**Hand-over after the customer visit: self-rolling toy ball for cats**

The customer sells pet goods under its own brand, online only. It wants a rechargeable ball that rolls about the home by itself and keeps an indoor cat busy while the owner is not. They plan 200,000 a year. It is a cheap product, so cost matters a great deal, but one return eats the profit on several sales. Most returns of such toys are "dead on arrival", "broke when it fell" or "the cat drowned it".

What they need:

- **Size:** 36 to 46 mm across, 45 g at most.
- **Rolling:** at least 0.4 m/s at its fastest on a hard floor, and up a slope of 4 degrees, so that thin rugs don't beat it. Its path should vary. Nobody wants to steer it.
- **Play:** 30 minutes per charge, short pauses included. It rests by itself after a few minutes and wakes when the cat pats it.
- **Charging:** 5 V from the owner's own USB-C cable, with plug bodies up to 12.35 x 6.5 mm. A light shows its state.
- **Storage:** switched off by hand, without tools. It must still start after three months in a warehouse.
- **Knocks:** drops from 0.8 m, and a hand's squeeze of 110 N.
- **Handling:** a thumb pressing the on/off control with 30 N, and 20 N as the cable goes in. Whatever closes the charging opening must stay attached under a 15 N pull.
- **Surroundings:** indoors, with licks and splashes but no immersion. It should be soft and quiet where it meets the floor, and give teeth and claws no loose edge.

It is sold for pets and is not a child's toy. Processes and suppliers are open.

The designer's answer:

**What the brief means inside a small ball**

The drop governs. If the ball falls 0.8 m and stops in about 0.8 mm of soft cover, the mean deceleration is 800 / 0.8 = 1,000 g. I judge every heavy piece at that. The slope sets the driving weight, and the 30 minutes set the cell. Heights below are from the ball's centre, Z toward the charging side.

**Decisions**

1. **A hanging weight drives the ball.** A cart carrying motor, cell and board would have more ballast. But socket and button must sit in the shell, so current would have to cross a turning joint. Two gearmotors end to end would also steer, but they are 42 mm long, and a 46 mm ball with my walls has a 41 mm cavity. So one gearmotor is fixed in the shell on the polar axis and turns an off-centre weight. Gravity holds the weight low, and the shell turns instead. No lead crosses the joint. Wobble, bumps and reversals vary the path.

2. **The stack on the axis sets 41 mm.** From the far pole: skin 1.2, shell floor 1.8, play 0.3, shaft 4.5, gearmotor 21, terminals 1.5, gap 1.0, board 0.8, switch 5.0, play 0.3, flap with its pip 3.6. A 46 mm ball would have room to spare, but the same weight would drive it up a smaller slope.

3. **Four steel plates make the weight.** Each is a 150 degree sector, 8.5 to 14.9 mm in radius and 1.5 mm thick. Together they weigh 8.8 g, centred 8.9 mm off the axis: 78 g mm. Cell and socket leave an estimated 9 g mm of imbalance in the shell. The slope is then asin((78 - 9) / (40.5 x 20.5)) = 4.8 degrees. The plates' nearest corner clears the shell's wall by 1.04 mm, and their top clears its ribs by 0.7 mm.

4. **The motor has torque to spare, which needs taming.** At 250 rpm the ball covers 250 / 60 x 0.129 = 0.54 m/s. Holding the plates level takes 0.0088 x 9.81 x 8.9 = 0.77 mN m. The N10 gearmotor, with four 24:9 stages (50.6:1), is rated 4 and stalls at 15. Switched straight on, it would throw the weight over the top. The controller therefore ramps up over 2 s, brakes within 3 s of the start, waits 1 s and starts again, by turns either way.

5. **The weight's hub slips before the gears break.** The acetal arm grips the shaft's flat with two sprung jaws, 0.1 mm tight. I estimate slip at 17 mN m, just above stall. In a drop, a cup at the far pole catches the hub after about 0.3 mm, while ribs and fins stop the weight.

6. **One carrier holds gearmotor, cell and board.** Two snap hooks save screws at the gearmotor. At 1,000 g its 8.1 g pull with 80 N, or 40 N per hook. On the narrowest section, 4.1 x 1.4 mm just above the catch, with the barb's load about 1 mm off centre, that makes 7 MPa of tension and 30 of bending. ABS yields near 40. A springy cover peaks at about twice the mean, and there the hooks would fail.

7. **The hard halves meet at the equator and are cemented.** Screws from outside would pierce the soft cover. The price is that the cell can't be changed. The wall is 1.3 mm of ABS. Under 110 N it gives about 0.4 x 110 x 18.65 / (2,300 x 1.3²) = 0.2 mm, less than the 0.3 mm that I expect round the weight at worst. The upper half is translucent, so LEDs on the board light its ring.

8. **Two silicone skins cover the shell.** A single skin would have to stretch its 12.5 mm radius opening over 19.3 mm, or 54%. Skins moulded onto the halves would meet at the equator, where the ball rolls. So the seam lies at Z = 5.1, and the tread skin stretches by only 12% at its bead. Both beads sit in one groove, and all edges are bonded down. The tread has 52 flutes, 0.4 mm deep.

9. **One flap covers socket and button.** Two closures would need two seals. A bead round the flap presses 0.24 mm into the pocket's wall, and a bung fills the socket's mouth. A pip under the flap works the switch. A hard collar stops the flap after about 1.3 mm, so the shell shares the push of a hard thumb. The tether's 3.2 mm neck carries 15 N at 15 / 8.0 = 1.9 MPa.

10. **A 50 mAh cell is just enough while fresh.** The mean draw is 90 mA: 50 / 90 = 0.56 h. Stall draws 0.37 A, over 7C, so the cell is a 10C grade with its own protection. Switched off, the ball draws about 4 uA, because the controller also cuts the feeds of its sensors.

**Bought parts and leads**

- Gearmotor, pouch cell 501015, upright USB-C socket, 2.5 N tactile switch, three 1.4 x 6 screws.
- The cell's plug is rated 1 A and the motor's 0.5 A. They differ in pitch, so they can't be swapped.
- Four short leads pass round the carrier's standoffs, above the weight's path.

**How each piece is made at 200,000 a year**

- Button half: injection-moulded ABS, with two slides for the groove and the ring's overhang.
- Far half: injection-moulded ABS without slides, fed at the pole, where the skin hides the mark.
- Carrier: injection-moulded ABS. The cradle is open in front, and the core reaches down the sleeve to form the catches.
- Weight arm: injection-moulded acetal, with studs for heat-staking.
- Plates: pierced, blanked, tumbled and zinc plated. At 1.5 mm thick they allow 2.25 mm holes.
- Skins: compression-moulded silicone. The tread skin is blown off its core.
- Flap: transfer-moulded silicone, fed through the tether's tail.
- Board: two-layer FR-4. Cell pad: die-cut foam tape.

**Assembly, from the carrier outward**

1. Solder, program and test the board.
2. Snap the gearmotor into the carrier; fit pad and cell.
3. Lay the leads, set the board on its two pins and push in both plugs.
4. Draw the flap's tether through the button half and snip its tail.
5. Lower the button half over the carrier and drive three screws from inside.
6. Stake the plates to the arm and press it on the shaft.
7. Run the motor, grease the cup and cement the far half on.
8. Coat the button half with adhesive, then fit the button skin and the tread skin.
9. Test rolling, waking and charging.

There is no service inside; the owner only charges it.

**Check against the brief**

The changes asked for below, at flap, hooks, cell and board, are not yet in the model that follows, and the model can't be released without them.

- Size: met, 41 mm within 36 to 46. Mass: to be weighed; the 40.5 g used here is that of a related ball of the same size.
- Speed: 0.54 m/s without slip; to be tested. Slope: 4.8 degrees at the shell's worst angle, before rolling losses; to be tested on rugs.
- Varied path, rest and waking: a vibration switch wakes it, and it rests after five minutes. The run cycle is to be tested.
- 30 minutes: 33 minutes if a fresh cell gives its full 50 mAh; a thin margin, to be tested. Aged to 80%, it gives 27 minutes, so the mean draw must fall to 80 mA or the cell must be larger.
- Storage: a cell at 30% lasts 15 mAh / 4 uA = 5 months, before self-discharge; to be tested.
- USB-C: fit not shown. The largest plug body clears the ring by only about 0.1 mm as drawn; the tolerances must be added up, and the ring cut back if they exceed that; to be tested with real cables. For 5 V from a C-to-C cable, the board still needs 5.1 kΩ from each CC pin to ground.
- Status light and switching off by hand: the button is drawn, the LEDs are only specified; to be tested with the controller's software.
- Drop: missed at the hooks, which by estimate fail at the peak; the rest is to be tested, also on the ring, which has no soft cover. Hooks, arm and shell wall come near yield at the mean deceleration. The hooks must be thickened, or the cup must catch the shaft before they load; arm and wall must be worked out at the peak.
- 110 N squeeze, 30 N thumb, 20 N plug: to be tested.
- 15 N pull: to be tested. The neck's stress is low, and the head should pull out only near 25 N.
- Licks and splashes: to be tested. The board is uncoated, and I claim no water rating.
- Soft where it rolls: met, 1.2 mm of silicone, 0.8 mm under the flutes. Quiet: to be tested.
- No loose edge: met at the skins, which are bonded; missed at the flap, since a claw can find the nail recess as a finger does. The recess must be filled, so that flap and ring lie flush all round; how a thumb then opens the flap has to be worked out and tried against a claw, and it may open less easily.
- Cost: not costed.

Weak spots still open: nothing senses a weight that has gone over the top, so the ball waits for the next pause. The hub's slip torque sits close to stall and will relax with age; the grip left after creep must be worked out, and the jaws reshaped if it is too low. Once a drop has turned the hub, it mostly drives by friction, at an estimated 3 to 8 mN m: enough for the weight, but less than stall. With all play taken up and the hub slipped, I estimate that 0.3 mm is left round the weight.

design.py (build123d, millimetres) builds the pieces and their assembly, and ends with product, the parts list, where each made piece names the folder of its shop programs. Its other words: bodies: what moves as one, the first standing still; joins: how the copies of a body hold; joints: a tree, each at 0 in the pose drawn; couples: gears, screws, belts and cables; rocks: how it rocks; cables: drawn only; order: each copy with the way it comes from, and how far; show: about six seconds of the product at work; set: formed after fitting; limbs: a latch, tab or flap that bends as part of its piece; yearly: how many are made in a year; spec: the ratings, loads, sizes and flows of such a product; drives: what moves each axis; tolerances: datums, sizes and fits that matter, by piece. Part 1 of 2:

FILE: design.py
"""Self-rolling pet toy ball: a gearmotor in the shell turns an off-centre weight about the polar axis.

The ball's frame has its zero at the centre, Z toward the flap and X toward the nail recess.
"""

import math

from build123d import *


BALL_R = 20.5
POSE_TILT, POSE_SPIN = 63, 17
WEIGHT_TURN = -101
DRAFT, RIB_DRAFT, ROOT_R, LEAD_IN = 1.0, 0.6, 0.4, 0.3

# Skins and tread
SKIN = 1.2
PLAY, RIM_PLAY, LATCH_PLAY = 0.05, 0.1, 0.15  # of seats, round the glued rim, and behind a catch
SEAM_Z, SEAM_BREAK = 5.1, 0.12
FLUTES = 52
FLUTE_DEPTH, FLUTE_SPAN = 0.4, 9.5  # the span is in degrees to each side of the equator
FLUTE_ROOT_R, FLUTE_CREST_R, FLUTE_FLANK = 1.3, 0.9, 35
FADE_DEPTH, FADE_R, FADE_RAMP, FADE_END = 0.25, 2.4, 20, 30  # shoulder flutes, which run out at that latitude
GROOVE_R, GROOVE_W, GROOVE_DRAFT, GROOVE_BREAK, GROOVE_KEY_W = 17.5, 2.4, 5, 0.15, 2.0  # under the seam; it takes the beads of both skins
BEAD_GRIP = 0.3  # the beads are stretched into the groove

# Hard halves
SHELL_R = BALL_R - SKIN
CAVITY_R = 18.0
RIM_BORE_R, TONGUE_R, TONGUE_H, RIM_KEY_W, RIM_NOTCH_W = 17.0, 18.0, 2.0, 2.0, 2.3
BAND_R, BAND_Z = 16.4, 3.8  # the wall is thickened inward behind the groove
RING_R = 13.3
RING_WALL = 1.1
NAIL_ANGLE, NAIL_DISH_R, NAIL_DEPTH = 24.5, 4.8, 1.0
FLOOR_Z, FLOOR = 16.2, 1.1  # floor of the flap's pocket
COLLAR_D, COLLAR_BORE, COLLAR_Z = 5.4, 3.4, 17.7  # the flap lands on it before the switch is overloaded
SCREW_L, BOSS_D, PILOT_D, PILOT_DEPTH = 6, 3.2, 1.1, 4.5
SCREW_R, SCREW_ANGLES = 10.8, (0, 100, -100)  # uneven, so the board fits one way
GUIDE_R, GUIDE_W, GUIDE_Z = 13.85, 1.2, -1.4  # ribs that centre the carrier, and stop the weight in a drop
GUIDE_ANGLES = (*SCREW_ANGLES, 40, -40, 180)
CUP_D, CUP_BORE, CUP_Z, CUP_PLAY = 7.8, 5.6, -16.0, 0.3  # takes the blow of hub and shaft in a drop

# Flap
LOBES, LOBE_TIP_R, LOBE_R, LOBE_NOTCH_R = 16, 9.4, 2.4, 0.7
FLAP_PLAY, FLAP_EDGE_R = 0.06, 0.2
FLAP_WALL, FLAP_HOLLOW_R = 1.3, 7.6
SYMBOL_R, SYMBOL_W, SYMBOL_GAP, SYMBOL_DEPTH = 3.2, 0.75, 26, 0.4
SYMBOL_BAR, SYMBOL_ROOT_R, SYMBOL_EDGE_R = (-1.9, 4.3), 0.25, 0.1
TETHER_X, TETHER_D, TETHER_ROOT_D = -6.8, 3.2, 4.2
BARB_D, BARB_LAND, BARB_CONE = 4.5, 0.9, 1.1
TAIL_D, TAIL_L, TAIL_STUB = 2.6, 10.0, 0.2  # the tail draws the tether's head through the floor, and is then snipped
LIP_ANGLE, LIP_W, LIP_OUT, LIP_H = 45, 3.2, 0.7, 0.6
SEAL_Z, SEAL_H, SEAL_LAND, SEAL_OUT = 17.1, 0.5, 0.2, 0.3  # a bead all round, over the lips, that presses on the pocket's wall
PIP_D, PIP_PLAY, PIP_DRAFT = 2.2, 0.3, 5
BUNG_DEPTH, BUNG_GRIP = 0.9, 0.45
FLAP_FOLD_X = TETHER_X + TETHER_ROOT_D / 2 + 0.2

# Board and its parts
BOARD_D, BOARD_T, BOARD_Z, SCREW_HOLE_D = 26.6, 0.8, 10.8, 1.6
PIN_AT, PIN_D, PIN_H, PIN_HOLE_D = (-5.6, 10.1), 1.2, 1.4, 1.4  # two pins of the carrier locate the board
BOARD_TOP = BOARD_Z + BOARD_T
USB_X, USB_H, USB_DEPTH = 5.9, 6.5, 6.2  # USB Type-C receptacle
USB_SHELL, USB_MOUTH, USB_TONGUE = (3.16, 8.94), (2.56, 8.34), (0.7, 6.69)  # USB Type-C receptacle
USB_WINDOW, USB_LEGS, USB_LEG_HOLE = (3.6, 9.3), (4.3, 4.8), 0.7
SWITCH_W, SWITCH_BODY_H, SWITCH_H, STROKE = 4.5, 3.0, 5.0, 0.25
STEM_D, STEM_FOOT_D, STEM_FOOT_H, STEM_Z = 2.0, 3.0, 1.0, 1.5
SOCKET_ANGLE, PLUG_END_R = 62, 13.2  # both lead sockets face outward, and their plugs end at the board's edge
CELL_SOCKET, CELL_PLUG_L, CELL_PITCH = (2.9, 4.0, 4.25), 6.25, 1.0  # JST SH, side entry: height, width, depth; mated depth
MOTOR_SOCKET, MOTOR_PLUG_L, MOTOR_PITCH = (1.75, 3.8, 2.7), 3.9, 0.8  # JST SUR, side entry
SOCKET_WALL, SOCKET_FLOOR, PLUG_KEY = 0.4, 1.3, 0.8
CELL_LEAD_D, MOTOR_LEAD_D = 0.6, 0.4  # 30 and 32 AWG, as their plugs take
LEAD_Z, LEAD_BEND_R = (8.6, 9.4), 3.7  # two leads, one over the other, pass round a standoff
LOOP_TURN_R = 2.0  # the bends of the loop of spare lead before each plug

# Cell, size 501015 with its protection circuit
CELL_T, CELL_L, CELL_W, CELL_HEAD = 5.0, 15.0, 10.0, (3.5, 2.0, 9.0)
PAD_T, PAD, PAD_CORNER = 0.5, (12.0, 8.0), 1.0

# N10 gearmotor, measured from the front of its gearbox
MOTOR_D, MOTOR_FLATS, MOTOR_L, CAN_WALL = 12.0, 10.0, 12.0, 0.5
GEARBOX_L, GEARBOX_Z = 9.0, -12.7
GEAR_PLATES = ((0.0, 1.0), (3.1, 3.7), (8.0, 9.0))
GEAR_LEVELS = ((6.5, 7.5), (5.2, 6.2), (3.85, 4.95), (1.15, 2.95))  # the wheels, from the motor to the output
MODULE, PINION_TEETH, WHEEL_TEETH, SHIFT, BACKLASH = 0.2, 9, 24, 0.4, 0.03
GEAR_PIN_D, GEAR_PLAY, GEAR_FLOAT = 0.8, 0.05, 0.1
GEAR_CENTRES = MODULE * (PINION_TEETH + WHEEL_TEETH) / 2
GEAR_PIN_ANGLES = (60, 120)
POSTS, POST_D, GEARBOX_CORNER = (8.2, 10.2), 1.2, 0.4
ROTOR_SHAFT_D, ARMATURE_D, ARMATURE_L, AIR_GAP = 1.0, 7.4, 4.5, 0.2
ARMATURE_Z, POLE_GAP, COIL, COIL_R = 11.5, 0.9, (2.0, 2.4, 6.5), 1.9
MAGNET_W, MAGNET_L, END_CAP, COMMUTATOR_D, BRUSH = 7.0, 6.5, 1.5, 2.0, (0.2, 6.0, 1.2)
TERMINAL_Y, TERMINAL = 4.0, (0.3, 1.2, 1.5)
SHAFT_D, SHAFT_FLAT, SHAFT_L, JOURNAL_D = 3.0, 2.5, 4.5, 1.2  # the shaft is ordered to this length
BUSH_D, BUSH_H = 4.0, 0.7
STAGE = WHEEL_TEETH / PINION_TEETH

# Carrier
WALL, SLEEVE_CORNER = 1.0, 2.5
DECK_Z, DECK_T, SLEEVE_Z = 6.5, 1.5, GEARBOX_Z + GEARBOX_L
DECK_RIM = 2.4  # round the sleeve
HOOK_W, HOOK_T, HOOK_SLOT, HOOK_ROOT_Z = 5.0, 1.4, 1.0, 3.4
HOOK_BARB, HOOK_LEAD, HOOK_TAPER, HOOK_PLAY, HOOK_ROOM = 0.5, 1.4, 3, 0.2, 9.2
CRADLE_L, CRADLE_FLOOR, CRADLE_CORNER = 18.4, 0.9, 0.8
CHEEK_REACH, BACK_W, BACK_Z = (5.6, 3.0), 13.0, 9.2  # the cradle's ends at floor and deck; its back, which carries the pad
STANDOFF_D, STANDOFF_BORE, SEAT_D, SEAT_T = 6.0, 3.8, 2.9, 1.3
PIN_LUG_W, FORK_R, FORK_GAP, FORK_LEAD, FORK_TAPER = 2.0, 15.2, 1.5, 0.8, 20
RIB_W, FIN_R = 1.2, 7.9
SLEEVE_X, SLEEVE_Y = MOTOR_FLATS / 2 + PLAY, MOTOR_D / 2 + PLAY
CATCH_Z = GEARBOX_Z + GEAR_PLATES[-1][0] - HOOK_PLAY
CRADLE_X = -SLEEVE_X - WALL - 0.2  # the wall that the cell is stuck to

# Weight and its arm
WEIGHT_R, WEIGHT_BORE_R, WEIGHT_ANGLE, WEIGHT_CORNER = 14.9, 8.5, 150, 0.8
PLATE_T, PLATES, SHELF_Z, SHELF_R = 1.5, 4, -8.1, 14.0
STUD_R, STUD_ANGLE, STUD_D, STUD_HOLE_D, STUD_HEAD_D, STUD_HEAD_H = 11.7, 45, 2.1, 2.25, 3.2, 0.6
ARM_WALL, WEB_Z, CRANK_R, CRANK_LEAN = 1.2, -13.6, 8.4, 0.5
HUB_D, HUB_L, GUSSET_R, GUSSET_H = 5.0, 3.6, 5.0, 0.6
PRESS, JAW_LIFT = 0.1, 0.2  # the hub's two jaws are sprung across the shaft's flat, and open this much further as they ride over it
SLIT_W, SLIT_EYE_X, SLIT_EYE_D = 1.0, 5.1, 3.0
CHEEK_R, CHEEK_H = (9.5, 13.4), 3.6

ON_BASE = (Align.CENTER, Align.CENTER, Align.MIN)
HANGING = (Align.CENTER, Align.CENTER, Align.MAX)


def polar(r, angle):
    return r * math.cos(math.radians(angle)), r * math.sin(math.radians(angle))


def leg(radius, other):
    """The second coordinate of a point on a circle."""
    return math.sqrt(radius**2 - other**2)


def lean(height, angle=DRAFT):
    return height * math.tan(math.radians(angle))


def level(z):
    return Plane.XY.offset(z)


def meridian(start, end):
    """An arc about the ball's centre."""
    return ThreePointArc(start, (Vector(start) + Vector(end)).normalized() * Vector(start).length, end)


def corners(sketch, *points):
    return [sketch.vertices().sort_by_distance(Vector(point))[0] for point in points]


def oval(size):
    """An outline with round ends, long along Y."""
    return SlotOverall(size[1], size[0], rotation=90)


SCREWS = [polar(SCREW_R, angle) for angle in SCREW_ANGLES]
PINS = [(PIN_AT[0], side * PIN_AT[1]) for side in (1, -1)]
STUDS = [polar(STUD_R, side * STUD_ANGLE) for side in (1, -1)]
RING_EDGE = (RING_R, leg(BALL_R, RING_R))
RING_FOOT = tuple(v * SHELL_R / BALL_R for v in RING_EDGE)  # the ring overhangs the skin's edge
CUP_FLOOR_Z = WEB_Z - HUB_L - CUP_PLAY
HOOK_SLOTS = [(x * (HOOK_W + HOOK_SLOT) / 2, y * SLEEVE_Y) for x in (1, -1) for y in (1, -1)]
GEAR_PINS = [polar(GEAR_CENTRES, angle) for angle in GEAR_PIN_ANGLES]


def scallops(play=0.0):
    """The flap's outline: round lobes, with round notches between them."""
    pitch, centre_r = 360 / LOBES, LOBE_TIP_R - LOBE_R
    along, across = polar(centre_r, pitch / 2)
    notch_r = along + leg(LOBE_R + LOBE_NOTCH_R, across)
    lobe, notch = Vector(centre_r, 0), Vector(polar(notch_r, pitch / 2))
    meet = lobe + (notch - lobe).normalized() * (LOBE_R + play)
    with BuildSketch() as outline:
        with BuildLine():
            for k in range(LOBES):
                before, after, following = (p.rotate(Axis.Z, a * pitch) for p, a in ((Vector(meet.X, -meet.Y), k), (meet, k), (Vector(meet.X, -meet.Y), k + 1)))
                ThreePointArc(before, polar(LOBE_TIP_R + play, k * pitch), after)
                ThreePointArc(after, polar(notch_r - LOBE_NOTCH_R + play, (k + 0.5) * pitch), following)
        make_face()
    return outline.sketch


def middle_flute():
    """One flute of the middle band: a wave in section, with round ends."""
    root = Vector(BALL_R - FLUTE_DEPTH + FLUTE_ROOT_R, 0)
    crest = root + Vector(polar(FLUTE_ROOT_R + FLUTE_CREST_R, 180 - FLUTE_FLANK))
    hollow = [root + Vector(polar(FLUTE_ROOT_R, 180 - a)) for a in (0, FLUTE_FLANK / 2, FLUTE_FLANK)]
    flank = [crest + Vector(polar(FLUTE_CREST_R, -a)) for a in (FLUTE_FLANK, FLUTE_FLANK / 2, 5)]
    with BuildSketch() as half:
        with BuildLine():
            ThreePointArc(*hollow)
            ThreePointArc(*flank)
            Polyline(flank[-1], (BALL_R + 1, flank[-1].Y), (BALL_R + 1, 0), hollow[0])
        make_face()
    with BuildSketch() as section:
        add(half.sketch)
        mirror(about=Plane.XZ)
    with BuildPart() as flute:
        revolve(section.sketch.rotate(Axis.Y, -FLUTE_SPAN), Axis.Y, 2 * FLUTE_SPAN)
        end = revolve(half.sketch, Axis.X, 180, mode=Mode.PRIVATE).rotate(Axis.Y, -FLUTE_SPAN)
        add([end, end.rotate(Axis.X, 180)])
    return flute.part


def shoulder_flute():
    """One shallow flute, deepest at the seam, that rises out of the sphere toward the pole."""
    start = math.degrees(math.asin(SEAM_Z / BALL_R))
    root, cos = BALL_R - FADE_DEPTH, math.cos(math.radians(FADE_END - start))
    behind = (BALL_R**2 - root**2) / (2 * (root - BALL_R * cos))
    with BuildPart() as flute:
        with BuildSketch():
            with Locations((root + FADE_R, 0)):
                Circle(FADE_R)
            with Locations((BALL_R, 0)):
                Rectangle(1, 2.3, mode=Mode.INTERSECT)
        revolve(axis=Axis((-behind, 0, 0), (0, -1, 0)), revolution_arc=FADE_END - start)
        x, z = polar(1, FADE_RAMP)
        split(bisect_by=Plane((BALL_R, 0, SEAM_BREAK), z_dir=(x, 0, z)))
    return flute.part.rotate(Axis.Y, -start)


def skin_groove(grip=0.0, play=0.0):
    """The groove under the seam, with a shoulder for each skin, parted by two keys that line the skins' flutes up."""
    floor_r, key_w = GROOVE_R - grip, GROOVE_KEY_W / 2 + play
    edge_r = leg(SHELL_R, SEAM_Z + GROOVE_W / 2) - GROOVE_BREAK
    floor_w, edge_w, mouth_w = (GROOVE_W / 2 + lean(r - GROOVE_R, GROOVE_DRAFT) for r in (floor_r, edge_r, BALL_R))
    with BuildPart() as groove:
        with BuildSketch(Plane.XZ.shift_origin((0, 0, SEAM_Z))) as section:
            Polygon((floor_r, -floor_w), (BALL_R, -mouth_w), (edge_r + SKIN / 2, edge_w + SKIN / 2), (edge_r, edge_w), (floor_r, floor_w), align=None)
            fillet(section.vertices().group_by(Axis.X)[0], ROOT_R / 2 + grip)
        revolve()
        with BuildSketch(level(SEAM_Z)):
            Polygon((0, -key_w - lean(GROOVE_R)), (2 * GROOVE_R, lean(GROOVE_R) - key_w), (2 * GROOVE_R, key_w - lean(GROOVE_R)), (0, key_w + lean(GROOVE_R)), align=None)
            mirror(about=Plane.YZ)
        extrude(amount=GROOVE_W, both=True, mode=Mode.SUBTRACT)
    return groove.part


def skin_bead(keep):
    """One skin's share of the groove: what lies over or under the seam."""
    with BuildPart() as bead:
        add(skin_groove(BEAD_GRIP, LATCH_PLAY))
        Sphere(SHELL_R + SKIN / 4, mode=Mode.INTERSECT)
        split(bisect_by=level(SEAM_Z), keep=keep)
    return bead.part


def make_button_skin():
    with BuildPart() as skin:
        with BuildSketch(Plane.XZ):
            with BuildLine():
                outside = meridian((leg(BALL_R, SEAM_Z), SEAM_Z), RING_EDGE)
                inside = meridian((leg(SHELL_R, SEAM_Z), SEAM_Z), RING_FOOT)
                Line(outside @ 0, inside @ 0)
                Line(outside @ 1, inside @ 1)
            make_face()
        revolve()
        add(skin_bead(Keep.TOP))
        flute = shoulder_flute()
        with PolarLocations(0, FLUTES, start_angle=180 / FLUTES):
            add(flute, mode=Mode.SUBTRACT)
    return skin.part


def make_tread_skin():
    edge_z = SEAM_Z - SEAM_BREAK
    with BuildPart() as skin:
        with BuildSketch(Plane.XZ):
            with BuildLine():
                outside = meridian((0, -BALL_R), (leg(BALL_R, edge_z), edge_z))  # the far pole is plain
                inside = meridian((0, -SHELL_R), (leg(SHELL_R, SEAM_Z), SEAM_Z))
                Line(outside @ 0, inside @ 0)
                Polyline(outside @ 1, (leg(BALL_R, SEAM_Z) - SEAM_BREAK, SEAM_Z), inside @ 1)
            make_face()
        revolve()
        add(skin_bead(Keep.BOTTOM))
        flutes = [middle_flute(), shoulder_flute().rotate(Axis.X, 180)]
        with PolarLocations(0, FLUTES, start_angle=180 / FLUTES):
            add(flutes, mode=Mode.SUBTRACT)
    return skin.part


def power_symbol():
    with BuildPart() as symbol:
        with BuildSketch(level(FLOOR_Z)):
            SlotArc(CenterArc((0, 0), SYMBOL_R, 90 + SYMBOL_GAP, 360 - 2 * SYMBOL_GAP, mode=Mode.PRIVATE), SYMBOL_W)
            with Locations((0, sum(SYMBOL_BAR) / 2)):
                oval((SYMBOL_W, SYMBOL_BAR[1] - SYMBOL_BAR[0]))
        extrude(amount=BALL_R - FLOOR_Z + 1)
        Sphere(BALL_R - SYMBOL_DEPTH, rotation=(0, 90, 0), mode=Mode.SUBTRACT)
        fillet(symbol.faces().filter_by(GeomType.SPHERE).edges(), SYMBOL_ROOT_R)
    return symbol.part


def flap_hollow():
    """The room under the flap's dome, with the seat for the socket."""
    mouth_z = BOARD_TOP + USB_H
    with BuildPart() as hollow:
        with BuildSketch(level(FLOOR_Z)):
            Circle(FLAP_HOLLOW_R)
            with Locations((TETHER_X, 0)):
                Circle(TETHER_ROOT_D / 2, mode=Mode.SUBTRACT)
        extrude(amount=BALL_R - FLOOR_Z)
        Sphere(BALL_R - FLAP_WALL, rotation=(0, 90, 0), mode=Mode.INTERSECT)
        with BuildSketch(level(FLOOR_Z)):
            with Locations((USB_X, 0)):
                oval(USB_WINDOW)
        extrude(amount=BALL_R - FLOOR_Z, mode=Mode.SUBTRACT)
        with BuildSketch(level(FLOOR_Z)):
            with Locations((USB_X, 0)):
                oval(USB_WINDOW)
        extrude(amount=mouth_z - FLOOR_Z)
    return hollow.part


def lip_outline(play=0.0):
    """One lip in plan: it follows its lobe."""
    with BuildSketch() as outline:
        with Locations((LOBE_TIP_R - LOBE_R, 0)):
            Circle(LOBE_R + LIP_OUT + play)
        with Locations((LOBE_TIP_R - 1 + play, 0)):
            Rectangle(LOBE_R, LIP_W + 2 * play, align=(Align.MIN, Align.CENTER), mode=Mode.INTERSECT)
    return outline.sketch


def make_flap(tail=TAIL_STUB):
    under_z, mouth_z, dome_z = FLOOR_Z - FLOOR - PLAY, BOARD_TOP + USB_H, BALL_R - FLAP_WALL + 0.2
    pip_z, tail_z = BOARD_TOP + SWITCH_H + PIP_PLAY, under_z - BARB_LAND - BARB_CONE
    with BuildPart() as flap:
        extrude(level(FLOOR_Z) * scallops(), amount=BALL_R - FLOOR_Z + 1)
        fillet(flap.edges().group_by(Axis.Z)[0], ROOT_R)
        Sphere(BALL_R, rotation=(0, 90, 0), mode=Mode.INTERSECT)
        fillet(flap.faces().filter_by(GeomType.SPHERE)[0].edges(), FLAP_EDGE_R)
        # The seal keeps licks and splashes out of the pocket
        rings = ((-SEAL_H, -PLAY), (-SEAL_LAND, SEAL_OUT), (SEAL_LAND, SEAL_OUT), (SEAL_H, -PLAY))
        loft([level(SEAL_Z + height / 2) * scallops(out) for height, out in rings], ruled=True)
        add([power_symbol(), flap_hollow()], mode=Mode.SUBTRACT)
        fillet([edge for wire in flap.faces().filter_by(GeomType.SPHERE).sort_by(SortBy.AREA)[-1].inner_wires() for edge in wire.edges()], SYMBOL_EDGE_R)
        # Two lips catch under the ring
        with BuildPart(mode=Mode.PRIVATE) as lip:
            extrude(level(FLOOR_Z) * lip_outline(), amount=LIP_H)
            chamfer(lip.edges().group_by(Axis.Z)[0].filter_by(GeomType.CIRCLE), LEAD_IN)
        add([lip.part.rotate(Axis.Z, side * LIP_ANGLE) for side in (1, -1)])
        # The pip presses the switch, and is long enough to give when the ball lands on it
        with BuildSketch(level(pip_z)):
            Circle(PIP_D / 2)
        extrude(amount=dome_z - pip_z, taper=-PIP_DRAFT)
        # The bung is squeezed into the USB Type-C mouth, and ends over its tongue
        with BuildSketch(level(mouth_z)):
            with Locations((USB_X, 0)):
                oval([size + BUNG_GRIP for size in USB_MOUTH])
        extrude(amount=-BUNG_DEPTH)
        chamfer(flap.faces().sort_by_distance((USB_X, 0, mouth_z - BUNG_DEPTH))[0].edges(), LEAD_IN)
        # Barbed tether with its pull tail
        with BuildSketch(Plane.XZ.shift_origin((TETHER_X, 0, 0))):
            neck, barb = TETHER_D / 2, BARB_D / 2
            head = [(TAIL_D / 2, tail_z), (barb, under_z - BARB_LAND), (barb, under_z), (neck, under_z)]
            Polygon((0, tail_z - tail), (TAIL_D / 2, tail_z - tail), *head, (neck, FLOOR_Z - LEAD_IN), (neck + LEAD_IN, FLOOR_Z), (0, FLOOR_Z), align=None)
        revolve(axis=Axis((TETHER_X, 0, 0), (0, 0, 1)))
    return flap.part


def tongue(play=0.0, end_play=0.0):
    """The outside of the far half's tongue with its lead-in, from the equator up."""
    top_r, top_z = TONGUE_R + play - lean(TONGUE_H), TONGUE_H + end_play
    return [(TONGUE_R + play, 0), (top_r, top_z - LEAD_IN), (top_r - LEAD_IN, top_z)]


def flap_pocket():
    with BuildPart() as pocket:
        extrude(level(FLOOR_Z) * scallops(FLAP_PLAY), amount=BALL_R - FLOOR_Z + 1)
        fillet(pocket.edges().group_by(Axis.Z)[0], ROOT_R / 2)
    return pocket.part


def lip_windows():
    """Two windows that reach up through the floor and under the ring, and take the flap's lips."""
    with BuildPart() as windows:
        with BuildSketch(level(FLOOR_Z + LIP_H + PLAY)):
            with PolarLocations(0, 2, -LIP_ANGLE, 4 * LIP_ANGLE):
                add(lip_outline(RIM_PLAY))
        extrude(amount=-(FLOOR + LIP_H + PLAY), taper=-DRAFT)
    return windows.part


def guide_rib():
    """One rib along the dome, which reaches past the rim inside the far half's tongue."""
    mid_wall, free_r = (CAVITY_R + SHELL_R) / 2, RIM_BORE_R - RIM_PLAY
    top_z = leg(mid_wall, GUIDE_R)
    inner = [(GUIDE_R + lean(BOARD_Z - z, RIB_DRAFT), z) for z in (GUIDE_Z, top_z)]
    with BuildPart() as rib:
        with BuildSketch(Plane.XZ):
            in_wall = [(leg(mid_wall, z), z) for z in (top_z - 2, top_z - 4)]
            Polygon(*inner, *in_wall, (free_r, BAND_Z), (free_r - LEAD_IN, GUIDE_Z), align=None)
        extrude(amount=GUIDE_W, both=True)
        with BuildSketch(level(GUIDE_Z)):
            Rectangle(2 * BALL_R, GUIDE_W)
        extrude(amount=top_z - GUIDE_Z, taper=-RIB_DRAFT, mode=Mode.INTERSECT)
    return rib.part


def make_button_half():
    ceiling_z, bay_r, bore_r = FLOOR_Z - FLOOR, RING_FOOT[0] - RING_WALL, BAND_R - lean(4)
    with BuildPart() as half:
        with BuildSketch(Plane.XZ) as section:
            with BuildLine():
                dome = meridian((SHELL_R, 0), RING_FOOT)
                ring = meridian(RING_EDGE, (0, BALL_R))
                cavity = meridian((bay_r + lean(2), leg(CAVITY_R, bay_r + lean(2))), (bore_r, leg(CAVITY_R, bore_r)))
                Line(dome @ 1, ring @ 0)
                Polyline(ring @ 1, (0, ceiling_z), (bay_r, ceiling_z), cavity @ 0)
                Polyline(cavity @ 1, (BAND_R, BAND_Z), (RIM_BORE_R + LEAD_IN, TONGUE_H + LATCH_PLAY), *tongue(RIM_PLAY, LATCH_PLAY)[::-1], dome @ 0)
            make_face()
            fillet(corners(section, (bay_r, ceiling_z), cavity @ 0), ROOT_R)
            fillet(corners(section, RING_FOOT), ROOT_R / 4)
        revolve()
        add(skin_groove(), mode=Mode.SUBTRACT)
        # Key in the rim
        with Locations((0, RIM_BORE_R + LEAD_IN, 0)):
            Box(RIM_KEY_W, RING_WALL, TONGUE_H + 2 * LATCH_PLAY, align=(Align.CENTER, Align.MIN, Align.MIN))
        # Pocket for the flap, and the nail recess
        add(flap_pocket(), mode=Mode.SUBTRACT)
        z, x = polar(BALL_R + NAIL_DISH_R - NAIL_DEPTH, NAIL_ANGLE)
        with Locations((x, 0, z)):
            Sphere(NAIL_DISH_R, rotation=(90, 0, 90), mode=Mode.SUBTRACT)
        # Collar round the switch's stem and the flap's pip
        with Locations((0, 0, FLOOR_Z)):
            Cone(COLLAR_D / 2 + lean(COLLAR_Z - FLOOR_Z), COLLAR_D / 2, COLLAR_Z - FLOOR_Z, align=ON_BASE)
        fillet(half.edges().filter_by(GeomType.CIRCLE).filter_by(lambda edge: abs(edge.radius - COLLAR_D / 2) < 0.1 and edge.is_closed), ROOT_R / 2)
        # Screw bosses
        with BuildSketch(level(BOARD_TOP)):
            with Locations(*SCREWS):
                Circle(BOSS_D / 2)
        extrude(amount=ceiling_z - BOARD_TOP + 0.2, taper=-DRAFT)
        with BuildSketch(level(BOARD_TOP)):
            with Locations(*SCREWS):
                Circle(PILOT_D / 2)
        extrude(amount=PILOT_DEPTH, mode=Mode.SUBTRACT)
        with Locations(*((x, y, BOARD_TOP) for x, y in SCREWS)):
            Cone(SCREW_HOLE_D / 2, PILOT_D / 2, LEAD_IN, align=ON_BASE, mode=Mode.SUBTRACT)
        # Ribs centre the carrier's standoffs, and end just over the weight's rim; the first one keys the carrier's fork
        guide = guide_rib()
        add([guide.rotate(Axis.Z, angle) for angle in GUIDE_ANGLES])
        # Openings in the floor for socket, switch and tether
        with BuildSketch(level(COLLAR_Z)):
            Circle(COLLAR_BORE / 2)
        extrude(amount=ceiling_z - COLLAR_Z, mode=Mode.SUBTRACT)
        with BuildSketch(level(FLOOR_Z)):
            with Locations((USB_X, 0)):
                oval(USB_WINDOW)
            with Locations((TETHER_X, 0)):
                Circle(TETHER_D / 2 + PLAY)
        extrude(amount=-FLOOR, mode=Mode.SUBTRACT)
        # Lead-ins for the socket from inside, and for the tether's head from outside
        with BuildSketch(level(ceiling_z + LEAD_IN)):
            with Locations((USB_X, 0)):
                oval(USB_WINDOW)
        extrude(amount=-LEAD_IN, taper=-30, mode=Mode.SUBTRACT)
        with Locations((TETHER_X, 0, FLOOR_Z)):
            Cone(TETHER_D / 2 + PLAY, TETHER_D / 2 + PLAY + LEAD_IN, LEAD_IN, align=HANGING, mode=Mode.SUBTRACT)
        add(lip_windows(), mode=Mode.SUBTRACT)
    return half.part


def make_far_half():
    bore_r = RIM_BORE_R - lean(7)
    cup_foot_r = CUP_D / 2 + lean(2)
    with BuildPart() as half:
        with BuildSketch(Plane.XZ) as section:
            with BuildLine():
                dome = meridian((0, -SHELL_R), (SHELL_R, 0))
                cavity = meridian((bore_r, -leg(CAVITY_R, bore_r)), (cup_foot_r, -leg(CAVITY_R, cup_foot_r)))
                Polyline(dome @ 1, *tongue(), (RIM_BORE_R, TONGUE_H), cavity @ 0)
                Polyline(cavity @ 1, (CUP_D / 2, CUP_Z), (CUP_BORE / 2 + LEAD_IN, CUP_Z), (CUP_BORE / 2, CUP_Z - LEAD_IN), (CUP_BORE / 2 - lean(2), CUP_FLOOR_Z), (0, CUP_FLOOR_Z), dome @ 0)
            make_face()
            fillet(corners(section, cavity @ 1, (CUP_BORE / 2, CUP_FLOOR_Z)), ROOT_R)
            fillet(corners(section, (TONGUE_R, 0)), ROOT_R / 4)
        revolve()
        # Notch for the rim's key
        with Locations((0, TONGUE_R, 0)):
            Box(RIM_NOTCH_W, 4, TONGUE_H, align=ON_BASE, mode=Mode.SUBTRACT)
    return half.part


def sleeve_outline(wall):
    """Eight faces that touch the motor's can, grown by a wall."""
    with BuildSketch() as outline:
        Rectangle(2 * (SLEEVE_X + wall), 2 * (SLEEVE_Y + wall))
        chamfer(outline.vertices(), SLEEVE_CORNER + wall * (2 - math.sqrt(2)))
    return outline.sketch


def sleeve(wall, z0, z1):
    """The sleeve's bore or outside between two heights; both widen toward the deck."""
    with BuildPart() as prism:
        loft([level(z) * sleeve_outline(wall + lean(z - SLEEVE_Z, RIB_DRAFT)) for z in (z0, z1)])
    return prism.part


def cradle_room(wall, z0, z1):
    """The room for the cell or the cradle's outside between two heights, before its front is cut away."""
    with BuildPart() as prism:
        for z in (z0, z1):
            grown = wall + lean(z - DECK_Z / 2, RIB_DRAFT)
            with BuildSketch(level(z)):
                with Locations((CRADLE_X - CELL_T, 0)):
                    RectangleRounded(2 * (CELL_T + grown), CRADLE_L + 2 * grown, CRADLE_CORNER + grown)
        loft()
        fillet(prism.edges().group_by(Axis.Z)[0], ROOT_R + wall / 4)
    return prism.part


def cradle_front():
    """The sloping front of the cradle's ends, from deck to floor, as x and z."""
    return [(CRADLE_X - CHEEK_REACH[1], DECK_Z), (CRADLE_X - CHEEK_REACH[0], 0)]


def hook_slot(x, y, z):
    """One slot beside a hook, from the hook's root down to z."""
    with BuildPart() as slot:
        for height in (z, HOOK_ROOT_Z):
            with BuildSketch(level(height)):
                with Locations((x, y)):
                    Rectangle(HOOK_SLOT + 2 * lean(HOOK_ROOT_Z - height, HOOK_TAPER), 4 * HOOK_T)
        loft()
        fillet(slot.edges().group_by(Axis.Z)[-1].filter_by(Axis.Y), ROOT_R)
    return slot.part


def make_carrier():
    under_z, tip_z = DECK_Z - DECK_T, CATCH_Z - HOOK_LEAD
    with BuildPart() as carrier:
        # Hollow standoffs run down to the cradle's floor; two are tied to the cradle's ends and open toward the hooks, the third is tied to the sleeve
        with Locations(*((x, y, under_z) for x, y in SCREWS)):
            Cone(STANDOFF_D / 2 - lean(under_z + CRADLE_FLOOR, RIB_DRAFT), STANDOFF_D / 2, under_z + CRADLE_FLOOR, align=HANGING)
        with BuildSketch(level(under_z)):
            with Locations(*((CRADLE_X - WALL, side * HOOK_ROOM) for side in (1, -1))):
                Rectangle(STANDOFF_D, 2 * RIB_W, align=(Align.MIN, Align.CENTER))
        extrude(amount=-under_z - CRADLE_FLOOR, taper=RIB_DRAFT)
        with BuildSketch(level(under_z)):
            Rectangle(2 * (WALL - CRADLE_X), 2 * HOOK_ROOM)
        extrude(amount=-under_z - CRADLE_FLOOR, taper=-RIB_DRAFT, mode=Mode.SUBTRACT)
        with BuildSketch(level(DECK_Z)):
            SlotCenterPoint(Vector(SCREWS[0]) / 2, SCREWS[0], RIB_W)
        extrude(amount=-DECK_Z - CRADLE_FLOOR, taper=RIB_DRAFT)
        # The cradle is open at its front: the cell is pressed straight onto its pad, and is free to swell
        add(cradle_room(WALL, -CRADLE_FLOOR, DECK_Z))
        with BuildSketch(Plane.XZ):
            top, foot = cradle_front()
            Polygon(top, (-BALL_R, DECK_Z), (-BALL_R, -CRADLE_FLOOR), (foot[0], -CRADLE_FLOOR), foot, align=None)
        extrude(amount=BALL_R, both=True, mode=Mode.SUBTRACT)
        # Sleeve, with two tapered hooks that catch under the gearbox's rear plate
        add(sleeve(WALL, SLEEVE_Z, DECK_Z))
        with BuildSketch(Plane.YZ):
            inner, outer = SLEEVE_Y, SLEEVE_Y + HOOK_T
            barb = [(inner, CATCH_Z), (inner - HOOK_BARB, CATCH_Z), (inner - HOOK_BARB, CATCH_Z - LEAD_IN), (inner + 0.2, tip_z)]
            back = [(outer + lean(z - SLEEVE_Z, RIB_DRAFT), z) for z in (tip_z, under_z)]
            Polygon(*barb, *back, (inner, under_z), align=None)
            mirror(about=Plane.YZ)
        extrude(amount=HOOK_W / 2, both=True)
        add([hook_slot(x, y, tip_z) for x, y in HOOK_SLOTS], mode=Mode.SUBTRACT)
        # Two fins on the sleeve's flats stop the weight's bore in a drop
        with BuildSketch(level(-CRADLE_FLOOR)):
            Rectangle(2 * FIN_R, RIB_W - 2 * lean(DECK_Z + CRADLE_FLOOR, RIB_DRAFT))
        extrude(amount=SLEEVE_Z + CRADLE_FLOOR, taper=RIB_DRAFT)
        # Deck: a rim round the sleeve, three arms, and the fork that straddles a rib of the shell
        prongs = [((SCREW_R + STANDOFF_BORE / 2 + FORK_R) / 2, side * (FORK_GAP + RIB_W) / 2) for side in (1, -1)]
        with BuildSketch(level(DECK_Z)):
            add(sleeve_outline(DECK_RIM))
            for screw in SCREWS:
                SlotCenterPoint(Vector(screw) / 2, screw, STANDOFF_D)
            Polygon((SLEEVE_X, -SLEEVE_Y), (SCREW_R, -STANDOFF_D / 2), (SCREW_R, STANDOFF_D / 2), (SLEEVE_X, SLEEVE_Y), align=None)
            for screw, pin in zip(SCREWS[1:], PINS):
                SlotCenterPoint((Vector(screw) + Vector(pin)) / 2, pin, 2 * PIN_LUG_W)
                Polygon((0, 0), screw, pin, (CRADLE_X, 0), align=None)
            with Locations(*prongs):
                Rectangle(FORK_R - SCREW_R - STANDOFF_BORE / 2, RIB_W)
        extrude(amount=-DECK_T)
        with BuildSketch(level(DECK_Z)):
            with Locations(*prongs):
                Rectangle(FORK_R - SCREW_R - STANDOFF_BORE / 2, RIB_W)
        extrude(amount=FORK_LEAD, taper=FORK_TAPER)
        # Over the deck: the standoffs that carry the board, two with a lug and a pin for it
        with Locations(*((x, y, DECK_Z) for x, y in SCREWS)):
            Cone(STANDOFF_D / 2, STANDOFF_D / 2 - lean(BOARD_Z - DECK_Z), BOARD_Z - DECK_Z, align=ON_BASE)
        with BuildSketch(level(DECK_Z)):
            for screw, pin in zip(SCREWS[1:], PINS):
                SlotCenterPoint((Vector(screw) + Vector(pin)) / 2, pin, PIN_LUG_W)
        extrude(amount=BOARD_Z - DECK_Z, taper=DRAFT)
        with Locations(*((x, y, BOARD_Z) for x, y in PINS)):
            Cylinder(PIN_D / 2, PIN_H, align=ON_BASE)
        chamfer(carrier.edges().group_by(Axis.Z)[-1], LEAD_IN)
        # Wells for the screws, with room for the driver's sleeve and a funnel to the seat
        funnel = (STANDOFF_BORE - SEAT_D) / 2
        with Locations(*((x, y, BOARD_Z - SEAT_T) for x, y in SCREWS)):
            Cylinder(SCREW_HOLE_D / 2, SEAT_T, align=ON_BASE, mode=Mode.SUBTRACT)
            Cone(STANDOFF_BORE / 2, SEAT_D / 2, funnel, align=HANGING, mode=Mode.SUBTRACT)
            with Locations((0, 0, -funnel)):
                Cone(STANDOFF_BORE / 2 + lean(BOARD_Z, RIB_DRAFT), STANDOFF_BORE / 2, BOARD_Z, align=HANGING, mode=Mode.SUBTRACT)
        add([sleeve(0, SLEEVE_Z, DECK_Z), cradle_room(0, 0, DECK_Z)], mode=Mode.SUBTRACT)
        # The cradle's back rises over the deck
        with BuildSketch(level(DECK_Z)):
            back_x, bore_x = CRADLE_X + lean(DECK_Z / 2, RIB_DRAFT), -SLEEVE_X - lean(DECK_Z - SLEEVE_Z, RIB_DRAFT)
            with Locations(((back_x + bore_x) / 2, 0)):
                Rectangle(bore_x - back_x, BACK_W)
        extrude(amount=BACK_Z - DECK_Z, taper=RIB_DRAFT)
    return carrier.part


def sector(beyond, reach=2 * BALL_R):
    """The weight's sector in plan, with both edges moved out."""
    apex = Vector(-beyond / math.sin(math.radians(WEIGHT_ANGLE / 2)), 0)
    with BuildSketch() as plan:
        Polygon(apex, *(apex + Vector(polar(reach, a)) for a in (-WEIGHT_ANGLE / 2, 0, WEIGHT_ANGLE / 2)), align=None)
    return plan.sketch


def make_weight_plate():
    with BuildPart() as plate:
        with BuildSketch() as outline:
            Circle(WEIGHT_R)
            Circle(WEIGHT_BORE_R, mode=Mode.SUBTRACT)
            add(sector(0), mode=Mode.INTERSECT)
            fillet(outline.vertices().group_by(Axis.X)[0] + outline.vertices().group_by(Axis.X)[1], WEIGHT_CORNER)
            with Locations(*STUDS):
                Circle(STUD_HOLE_D / 2, mode=Mode.SUBTRACT)
        extrude(amount=PLATE_T)
    return plate.part


ARM_TOP = [(0, WEB_Z), (CRANK_R, WEB_Z), (CRANK_R + CRANK_LEAN, SHELF_Z), (SHELF_R, SHELF_Z)]


def make_weight_arm(staked=True):
    stack, web_under, shelf_under = PLATES * PLATE_T, WEB_Z - ARM_WALL, SHELF_Z - ARM_WALL
    crank_out, edge = CRANK_R + ARM_WALL, 0.1 + ARM_WALL
    with BuildPart() as arm:
        # Cranked sector: the web passes the gearbox's front, and the shelf carries the plates beside it
        with BuildSketch(Plane.XZ) as section:
            knee, armpit = (crank_out - 0.1, web_under), (crank_out + CRANK_LEAN - 0.1, shelf_under)
            Polygon(*ARM_TOP[::-1], (0, web_under), knee, armpit, (SHELF_R - lean(ARM_WALL), shelf_under), align=None)
            fillet(corners(section, ARM_TOP[1], armpit), ARM_WALL / 2)
            fillet(corners(section, knee), 1.5 * ARM_WALL)
        revolve()
        loft([level(SHELF_Z) * sector(edge), level(web_under) * sector(edge - lean(SHELF_Z - web_under))], mode=Mode.INTERSECT)
        # Hub for the gearmotor's 3 mm D-shaft
        with Locations((0, 0, WEB_Z)):
            Cone(HUB_D / 2 - lean(HUB_L), HUB_D / 2, HUB_L, align=HANGING)
        chamfer(arm.edges().group_by(Axis.Z)[0], LEAD_IN)
        # A cone spreads the hub's root into the web
        with Locations((0, 0, web_under)):
            Cone(HUB_D / 2 - LEAD_IN, GUSSET_R, GUSSET_H, align=HANGING)
            Cylinder(GUSSET_R, ARM_WALL, align=ON_BASE)
        extrude(level(WEB_Z) * hub_bore(), amount=-HUB_L, mode=Mode.SUBTRACT)
        loft([level(WEB_Z) * hub_bore(LEAD_IN), level(WEB_Z - LEAD_IN) * hub_bore()], mode=Mode.SUBTRACT)
        # Two lands bear on the shaft's flat; the hollow between them cradles its round side once the hub has slipped
        with BuildSketch(level(WEB_Z)):
            with Locations((0, -PRESS / 2 - JAW_LIFT)):
                Circle(SHAFT_D / 2)
            Rectangle(SHAFT_D, SHAFT_D, align=(Align.CENTER, Align.MIN), mode=Mode.INTERSECT)
        extrude(amount=-HUB_L, mode=Mode.SUBTRACT)
        # The slit makes two jaws of the hub; in a drop they ride over the flat, and spare the gears
        loft([level(WEB_Z) * hub_slit(), level(WEB_Z - HUB_L) * hub_slit(2 * lean(HUB_L, RIB_DRAFT))], mode=Mode.SUBTRACT)
        # Cheeks at both ends of the plates
        with BuildSketch(level(SHELF_Z)):
            for side in (1, -1):
                with Locations(Rot(0, 0, side * WEIGHT_ANGLE / 2) * Pos(sum(CHEEK_R) / 2, side * (edge - ARM_WALL / 2))):
                    Rectangle(CHEEK_R[1] - CHEEK_R[0], ARM_WALL)
        extrude(amount=CHEEK_H, taper=DRAFT)
        # Studs, whose ends are heat-staked over the top plate
        tip_r = STUD_D / 2 - lean(stack, RIB_DRAFT)
        with Locations(*((x, y, SHELF_Z) for x, y in STUDS)):
            Cone(STUD_D / 2, tip_r, stack, align=ON_BASE)
        head, point = (STUD_HEAD_D / 2, STUD_HEAD_D / 2 - STUD_HEAD_H), (tip_r, tip_r - LEAD_IN)
        point_h = STUD_HEAD_H * (sum(head) ** 2 - math.prod(head)) / (sum(point) ** 2 - math.prod(point))  # the head's volume
        with Locations(*((x, y, SHELF_Z + stack) for x, y in STUDS)):
            if staked:
                Cone(*head, STUD_HEAD_H, align=ON_BASE)
            else:
                Cone(*point, point_h, align=ON_BASE)
    return arm.part


def flatted(diameter, across):
    """A round section with a flat toward +Y, which lies centred on the output shaft's own size across its flat."""
    back = -SHAFT_D / 2 + (SHAFT_FLAT - across) / 2
    with BuildSketch() as section:
        with Locations((0, back + diameter / 2)):
            Circle(diameter / 2)
        with Locations((0, back + across)):
            Rectangle(2 * diameter, diameter, align=(Align.CENTER, Align.MIN), mode=Mode.SUBTRACT)
    return section.sketch


def hub_bore(mouth=0.0):
    return flatted(SHAFT_D + mouth, SHAFT_FLAT - PRESS + mouth)


def hub_slit(wider=0.0):
    with BuildSketch() as slit:
        Rectangle(2 * SLIT_EYE_X, SLIT_W + wider)
        with Locations((SLIT_EYE_X, 0)):
            Circle((SLIT_EYE_D + wider) / 2)
    return slit.sketch


def gear(teeth, shift, turn=0.0):
    """A spur gear's outline, 20 degree involute, with a tooth at that angle."""
    pitch_r, pressure = MODULE * teeth / 2, math.radians(20)
    base_r, tip_r, root_r = pitch_r * math.cos(pressure), pitch_r + MODULE * (0.9 + shift), pitch_r - MODULE * (1.25 - shift)

    def half(r):
        roll = math.acos(min(base_r / r, 1))
        thick = MODULE * (math.pi / 2 + 2 * shift * math.tan(pressure)) - BACKLASH / 2
        return math.degrees(thick / (2 * pitch_r) + math.tan(pressure) - pressure - math.tan(roll) + roll)

    flank = (base_r, (base_r + tip_r) / 2, tip_r)
    with BuildSketch() as outline:
        with BuildLine():
            for k in range(teeth):
                at, following = turn + k * 360 / teeth, turn + (k + 1) * 360 / teeth
                ThreePointArc(*(polar(r, at - half(r)) for r in flank))
                Line(polar(tip_r, at - half(tip_r)), polar(tip_r, at + half(tip_r)))
                ThreePointArc(*(polar(r, at + half(r)) for r in flank[::-1]))
                Polyline(polar(base_r, at + half(base_r)), polar(root_r, at + half(base_r)), polar(root_r, following - half(base_r)), polar(base_r, following - half(base_r)))
        make_face()
    return outline.sketch


GEAR_AXES = [(0, 0), GEAR_PINS[0], GEAR_PINS[1], GEAR_PINS[0], (0, 0)]  # rotor, three clusters, output


def mesh_angle(stage):
    (x0, y0), (x1, y1) = GEAR_AXES[stage : stage + 2]
    return math.degrees(math.atan2(y1 - y0, x1 - x0))


def pinion(stage):
    return gear(PINION_TEETH, SHIFT, mesh_angle(stage))


def wheel(stage):
    return gear(WHEEL_TEETH, -SHIFT, mesh_angle(stage) + 180 + 180 / WHEEL_TEETH)


def make_gearbox_frame():
    rear_z = GEAR_PLATES[2][0]
    with BuildPart() as frame:
        for z0, z1 in GEAR_PLATES[:2]:
            with BuildSketch(level(z0)):
                RectangleRounded(MOTOR_FLATS, MOTOR_D, GEARBOX_CORNER)
            extrude(amount=z1 - z0)
        with GridLocations(*POSTS, 2, 2):
            Cylinder(POST_D / 2, rear_z, align=ON_BASE)
        Cylinder(BUSH_D / 2, BUSH_H, align=HANGING)
        Cylinder((SHAFT_D + GEAR_PLAY) / 2, 2 * GEAR_PLATES[0][1], mode=Mode.SUBTRACT)
        with BuildSketch(level(GEAR_PLATES[1][0])):
            Circle((JOURNAL_D + GEAR_PLAY) / 2)
            with Locations(GEAR_PINS[0]):
                Circle(MODULE * (PINION_TEETH / 2 + 2))
        extrude(amount=GEAR_PLATES[1][1] - GEAR_PLATES[1][0], mode=Mode.SUBTRACT)
        with Locations(GEAR_PINS[0]):
            Cylinder(GEAR_PIN_D / 2, rear_z, align=ON_BASE)
        with Locations((*GEAR_PINS[1], rear_z)):
            Cylinder(GEAR_PIN_D / 2, rear_z - GEAR_PLATES[1][0], align=HANGING)
            Cylinder(POST_D / 2, rear_z - GEAR_LEVELS[1][1] - GEAR_FLOAT, align=HANGING)
    return frame.part


def cluster(stage):
    """The wheel of one stage with the pinion of the next."""
    (z0, z1), below = GEAR_LEVELS[stage], GEAR_LEVELS[stage + 1][0] - GEAR_PLAY
    with BuildPart() as gears:
        extrude(level(z0) * wheel(stage), amount=z1 - z0)
        extrude(level(below) * pinion(stage + 1), amount=z0 - below)
        if stage != 1:
            top = GEAR_PLATES[2][0] if stage == 0 else GEAR_LEVELS[1][0] - GEAR_PLAY
            with Locations((0, 0, z1)):
                Cylinder(POST_D / 2 + 0.1, top - GEAR_FLOAT - z1, align=ON_BASE)
        Cylinder((GEAR_PIN_D + GEAR_PLAY) / 2, GEARBOX_L, align=ON_BASE, mode=Mode.SUBTRACT)
    return gears.part


def make_first_gear():
    return cluster(0)


def make_second_gear():
    return cluster(1)


def make_third_gear():
    return cluster(2)


def make_output_shaft():
    z0, z1 = GEAR_LEVELS[3]
    with BuildPart() as shaft:
        extrude(Rot(0, 0, WEIGHT_TURN) * flatted(SHAFT_D, SHAFT_FLAT), amount=-SHAFT_L)
        chamfer(shaft.edges().group_by(Axis.Z)[0], LEAD_IN)
        # The flat ends in a shoulder, on which the arm stops
        with Locations((0, 0, z0)):
            Cylinder(SHAFT_D / 2, z0 + GEARBOX_Z - WEB_Z, align=HANGING)
        extrude(level(z0) * wheel(3), amount=z1 - z0)
        Cylinder(JOURNAL_D / 2, GEAR_PLATES[1][1], align=ON_BASE)
    return shaft.part


def make_motor_can():
    back = GEARBOX_L + MOTOR_L
    with BuildPart() as can:
        with BuildSketch(level(GEARBOX_L)):
            Circle(MOTOR_D / 2)
            Rectangle(MOTOR_FLATS, MOTOR_D, mode=Mode.INTERSECT)
        extrude(amount=MOTOR_L)
        chamfer(can.edges().group_by(Axis.Z)[-1], LEAD_IN)
        with BuildSketch(level(GEARBOX_L + CAN_WALL)):
            Circle(MOTOR_D / 2 - CAN_WALL)
            Rectangle(MOTOR_FLATS - 2 * CAN_WALL, MOTOR_D, mode=Mode.INTERSECT)
        extrude(amount=MOTOR_L - CAN_WALL - END_CAP, mode=Mode.SUBTRACT)
        # The gearbox's rear plate is fixed to the can
        with BuildSketch(level(GEARBOX_L)):
            RectangleRounded(MOTOR_FLATS, MOTOR_D, GEARBOX_CORNER)
        extrude(amount=GEAR_PLATES[2][0] - GEARBOX_L)
        # Two magnets
        with BuildSketch(level(ARMATURE_Z + ARMATURE_L / 2)):
            Circle(MOTOR_D / 2 - CAN_WALL)
            Circle(ARMATURE_D / 2 + AIR_GAP, mode=Mode.SUBTRACT)
            Rectangle(MAGNET_W, MOTOR_D, mode=Mode.INTERSECT)
        extrude(amount=MAGNET_L / 2, both=True)
        # Two brushes, two bushes and two terminals
        with Locations((0, 0, back - END_CAP)):
            with GridLocations(COMMUTATOR_D + BRUSH[0] + GEAR_PLAY, 0, 2, 1):
                Box(*BRUSH, align=HANGING)
        with Locations((0, 0, GEARBOX_L), (0, 0, back)):
            Cylinder(BUSH_D / 2, BUSH_H, align=ON_BASE)
        with Locations((0, 0, back)):
            with GridLocations(0, 2 * TERMINAL_Y, 1, 2):
                Box(*TERMINAL, align=ON_BASE)
        Cylinder((ROTOR_SHAFT_D + GEAR_PLAY) / 2, back + BUSH_H / 2, align=ON_BASE, mode=Mode.SUBTRACT)
    return can.part


def make_motor_rotor():
    tip, back, collar_z = GEAR_LEVELS[0][0], GEARBOX_L + MOTOR_L, GEARBOX_L + BUSH_H + GEAR_FLOAT
    with BuildPart() as rotor:
        with Locations((0, 0, tip)):
            Cylinder(ROTOR_SHAFT_D / 2, back - tip, align=ON_BASE)
        extrude(level(tip - GEAR_PLAY) * pinion(0), amount=GEAR_PLATES[2][0] - tip - GEAR_PLAY)
        # Three-pole armature with its windings, thrust collar and commutator
        with BuildSketch(level(ARMATURE_Z)):
            Circle(ARMATURE_D / 2)
            with PolarLocations(ARMATURE_D / 2, 3, start_angle=60):
                Rectangle(ARMATURE_D / 2, POLE_GAP, mode=Mode.SUBTRACT)
        extrude(amount=ARMATURE_L)
        with Locations((0, 0, ARMATURE_Z + ARMATURE_L / 2)):
            with PolarLocations(COIL_R, 3):
                Box(*COIL)
        with Locations((0, 0, collar_z)):
            Cylinder(COMMUTATOR_D / 2, back - END_CAP - GEAR_FLOAT - collar_z, align=ON_BASE)
    return rotor.part


def make_cell():
    with BuildPart() as cell:
        with BuildSketch(Plane.XZ.offset(CELL_HEAD[1] / 2)):
            RectangleRounded(CELL_T, CELL_W, 1.0, align=(Align.CENTER, Align.MIN))
        extrude(amount=CELL_L / 2, both=True)
        with Locations((0, CELL_L / 2, CELL_W / 2)):
            Box(*CELL_HEAD)
    return cell.part

def make_cell_pad():
    with BuildPart() as pad:
        with BuildSketch():
            RectangleRounded(*PAD, PAD_CORNER)
        extrude(amount=PAD_T)
    return pad.part


def make_board():
    with BuildPart() as board:
        with BuildSketch():
            Circle(BOARD_D / 2)
            with Locations(*SCREWS):
                Circle(SCREW_HOLE_D / 2, mode=Mode.SUBTRACT)
            with Locations(*PINS):
                Circle(PIN_HOLE_D / 2, mode=Mode.SUBTRACT)
            with Locations((USB_X, 0)):
                with GridLocations(*USB_LEGS, 2, 2):
                    Circle(USB_LEG_HOLE / 2, mode=Mode.SUBTRACT)
        extrude(amount=BOARD_T)
    return board.part


def make_usb_socket():
    with BuildPart() as socket:
        with BuildSketch():
            oval(USB_SHELL)
        extrude(amount=USB_H)
        with BuildSketch(level(USB_H - USB_DEPTH)):
            oval(USB_MOUTH)
        extrude(amount=USB_H, mode=Mode.SUBTRACT)
        Box(*USB_TONGUE, USB_H - 1, align=ON_BASE)
        with GridLocations(0, USB_LEGS[1], 1, 2):
            Box(USB_LEGS[0] + 0.3, 0.5, 0.3, align=ON_BASE)
        with GridLocations(*USB_LEGS, 2, 2):
            Box(0.3, 0.5, BOARD_T + 0.1, align=HANGING)
    return socket.part


def make_switch_body():
    with BuildPart() as body:
        Box(SWITCH_W, SWITCH_W, SWITCH_BODY_H, align=ON_BASE)
        with GridLocations(3.2, 0, 2, 1):
            Box(0.7, SWITCH_W + 2, 0.2, align=ON_BASE)
        with Locations((0, 0, STEM_Z - STROKE)):
            Cylinder(STEM_FOOT_D / 2 + PLAY, STEM_FOOT_H + STROKE, align=ON_BASE, mode=Mode.SUBTRACT)
            Cylinder(STEM_D / 2 + PLAY, SWITCH_BODY_H, align=ON_BASE, mode=Mode.SUBTRACT)
    return body.part


def make_switch_stem():
    with BuildPart() as stem:
        with Locations((0, 0, STEM_Z)):
            Cylinder(STEM_FOOT_D / 2, STEM_FOOT_H, align=ON_BASE)
            Cylinder(STEM_D / 2, SWITCH_H - STEM_Z, align=ON_BASE)
    return stem.part


def plug_section(size, play=0.0):
    """A lead plug in plan, with the rib that keys it."""
    with BuildSketch() as section:
        Rectangle(size[0] - 2 * SOCKET_WALL + play, size[1] - 2 * SOCKET_WALL + play)
        with Locations((size[0] / 2 - SOCKET_WALL, 0)):
            Rectangle(SOCKET_WALL + play, PLUG_KEY + play)
    return section.sketch


def lead_socket(size):
    with BuildPart() as socket:
        Box(*size, align=HANGING)
        extrude(level(-SOCKET_FLOOR) * plug_section(size, -0.02), amount=-size[2], mode=Mode.SUBTRACT)
    return socket.part


def lead_plug(size, mated):
    with BuildPart() as plug:
        extrude(level(-SOCKET_FLOOR) * plug_section(size), amount=SOCKET_FLOOR - size[2])
        with Locations((0, 0, -size[2])):
            Box(size[0] - 2 * SOCKET_WALL, size[1], mated - size[2], align=HANGING)
    return plug.part


def make_cell_socket():
    return lead_socket(CELL_SOCKET)


def make_cell_plug():
    return lead_plug(CELL_SOCKET, CELL_PLUG_L)


def make_motor_socket():
    return lead_socket(MOTOR_SOCKET)


def make_motor_plug():
    return lead_plug(MOTOR_SOCKET, MOTOR_PLUG_L)


def make_screw():
    """Pan-head tapping screw of size 1.4 with a cross recess."""
    with BuildPart() as screw:
        with BuildSketch(Plane.XZ):
            Polygon((0, -SCREW_L), (0.15, -SCREW_L), (0.7, 1.1 - SCREW_L), (0.7, 0), (1.35, 0), (1.35, 0.65), (0.95, 1.15), (0, 1.15), align=None)
        revolve()
        with Locations((0, 0, 1.15)):
            with PolarLocations(0, 2, angular_range=180):
                Box(1.4, 0.35, 0.6, align=HANGING, mode=Mode.SUBTRACT)
    return screw.part


POSE = Pos(0, 0, BALL_R) * Rot(POSE_TILT, 0, 0) * Rot(0, 0, POSE_SPIN)
GEARMOTOR = POSE * Pos(0, 0, GEARBOX_Z)
WEIGHT = POSE * Rot(0, 0, WEIGHT_TURN)
CELL_X = CRADLE_X - PAD_T - CELL_T / 2
CELL_PORT = Rot(0, 0, SOCKET_ANGLE) * Pos(PLUG_END_R - CELL_PLUG_L, 0, BOARD_Z - CELL_SOCKET[0] / 2) * Rot(0, -90, 0)
MOTOR_PORT = Rot(0, 0, -SOCKET_ANGLE) * Pos(PLUG_END_R - MOTOR_PLUG_L, 0, BOARD_Z - MOTOR_SOCKET[0] / 2) * Rot(0, -90, 0)


def at(x, y, z):
    """A point of the ball's frame, as the ball lies."""
    return list((POSE * Pos(x, y, z)).position)


def way(x, y, z):
    """A direction of the ball's frame, as the ball lies."""
    return list(Vector(at(x, y, z)) - Vector(at(0, 0, 0)))


if __name__ == "__main__":
    plate, screw = make_weight_plate(), make_screw()
    assembly = Compound(children=[
        POSE * make_button_half(),  # Button half-1
        POSE * make_far_half(),  # Far half-1
        POSE * make_button_skin(),  # Button skin-1
        POSE * make_tread_skin(),  # Tread skin-1
        POSE * make_flap(),  # Flap-1
        POSE * make_carrier(),  # Carrier-1
        *[POSE * Pos(x, y, BOARD_Z - SEAT_T) * Rot(180, 0, 0) * screw for x, y in SCREWS],  # Screw
        POSE * Pos(0, 0, BOARD_Z) * make_board(),  # Board-1
        POSE * Pos(USB_X, 0, BOARD_TOP) * make_usb_socket(),  # USB-C socket-1
        POSE * Pos(0, 0, BOARD_TOP) * make_switch_body(),  # Switch body-1
        POSE * Pos(0, 0, BOARD_TOP) * make_switch_stem(),  # Switch stem-1
        POSE * CELL_PORT * make_cell_socket(),  # Cell socket-1
        POSE * CELL_PORT * make_cell_plug(),  # Cell plug-1
        POSE * MOTOR_PORT * make_motor_socket(),  # Motor socket-1
        POSE * MOTOR_PORT * make_motor_plug(),  # Motor plug-1
        POSE * Pos(CELL_X, 0, 0) * make_cell(),  # Cell-1
        POSE * Pos(CRADLE_X, 0, CELL_W / 2) * Rot(0, -90, 0) * Rot(0, 0, 90) * make_cell_pad(),  # Cell pad-1
        GEARMOTOR * make_motor_can(),  # Motor can-1
        GEARMOTOR * make_motor_rotor(),  # Motor rotor-1
        GEARMOTOR * make_gearbox_frame(),  # Gearbox frame-1
        GEARMOTOR * Pos(*GEAR_AXES[1]) * make_first_gear(),  # First gear-1
        GEARMOTOR * Pos(*GEAR_AXES[2]) * make_second_gear(),  # Second gear-1
        GEARMOTOR * Pos(*GEAR_AXES[3]) * make_third_gear(),  # Third gear-1
        GEARMOTOR * make_output_shaft(),  # Output shaft-1
        WEIGHT * make_weight_arm(),  # Weight arm-1
        *[WEIGHT * Pos(0, 0, SHELF_Z + k * PLATE_T) * plate for k in range(PLATES)],  # Weight plate
    ])


def lead(d, colour, *points):
    return {"d": d, "finish": f"{colour} rubber", "through": [["shell", at(*point), way(*heading)] for point, heading in points]}


def to_plug(side, size, pin, z):
    """A lead's way round a standoff, down through its loop, and up into the end of its plug; side is 1 for the cell and -1 for the motor."""
    out, round_to = Vector(polar(1, side * SOCKET_ANGLE)), Vector(polar(1, side * (SOCKET_ANGLE + 90)))
    up, standoff = Vector(UP), Vector(polar(SCREW_R, side * SCREW_ANGLES[1]))
    start = out * standoff.dot(out) + round_to * (standoff.dot(round_to) - LEAD_BEND_R) + up * z
    end = out * PLUG_END_R + round_to * pin + up * (BOARD_Z - size[0] / 2)
    fall, rise = start + (out - up) * (LOOP_TURN_R + z - LEAD_Z[0]), end + (out - up) * LOOP_TURN_R
    across = Vector((rise - fall).X, (rise - fall).Y)
    return [
        (standoff + Vector(0, -side * LEAD_BEND_R, z), ACROSS),
        (start, out),
        (fall, DOWN),
        (fall + across / 2 - up * across.length / 2, across.normalized()),
        (rise, UP),
        (end, -out),
    ]


UP, DOWN, ACROSS = (0, 0, 1), (0, 0, -1), (1, 0, 0)
CENTRE, POLE, INSIDE = at(0, 0, 0), way(*UP), way(*DOWN)
CELL_TAB = (CELL_X + CELL_HEAD[0] / 2, CELL_L / 2)
GEARMOTOR_NAME = "N10 gear motor 3.7 V 0.35 A 250 rpm, brushed, with 50:1 spur gearbox"
SWITCH_NAME = "tactile switch PTS647 4.5 x 4.5 x 5, 2.5 N"
STALL_TORQUE = 0.015  # N m at the output shaft
PINK = "#f29ccf"
GEAR_BODIES = ["rotor", "first gear", "second gear", "third gear"]
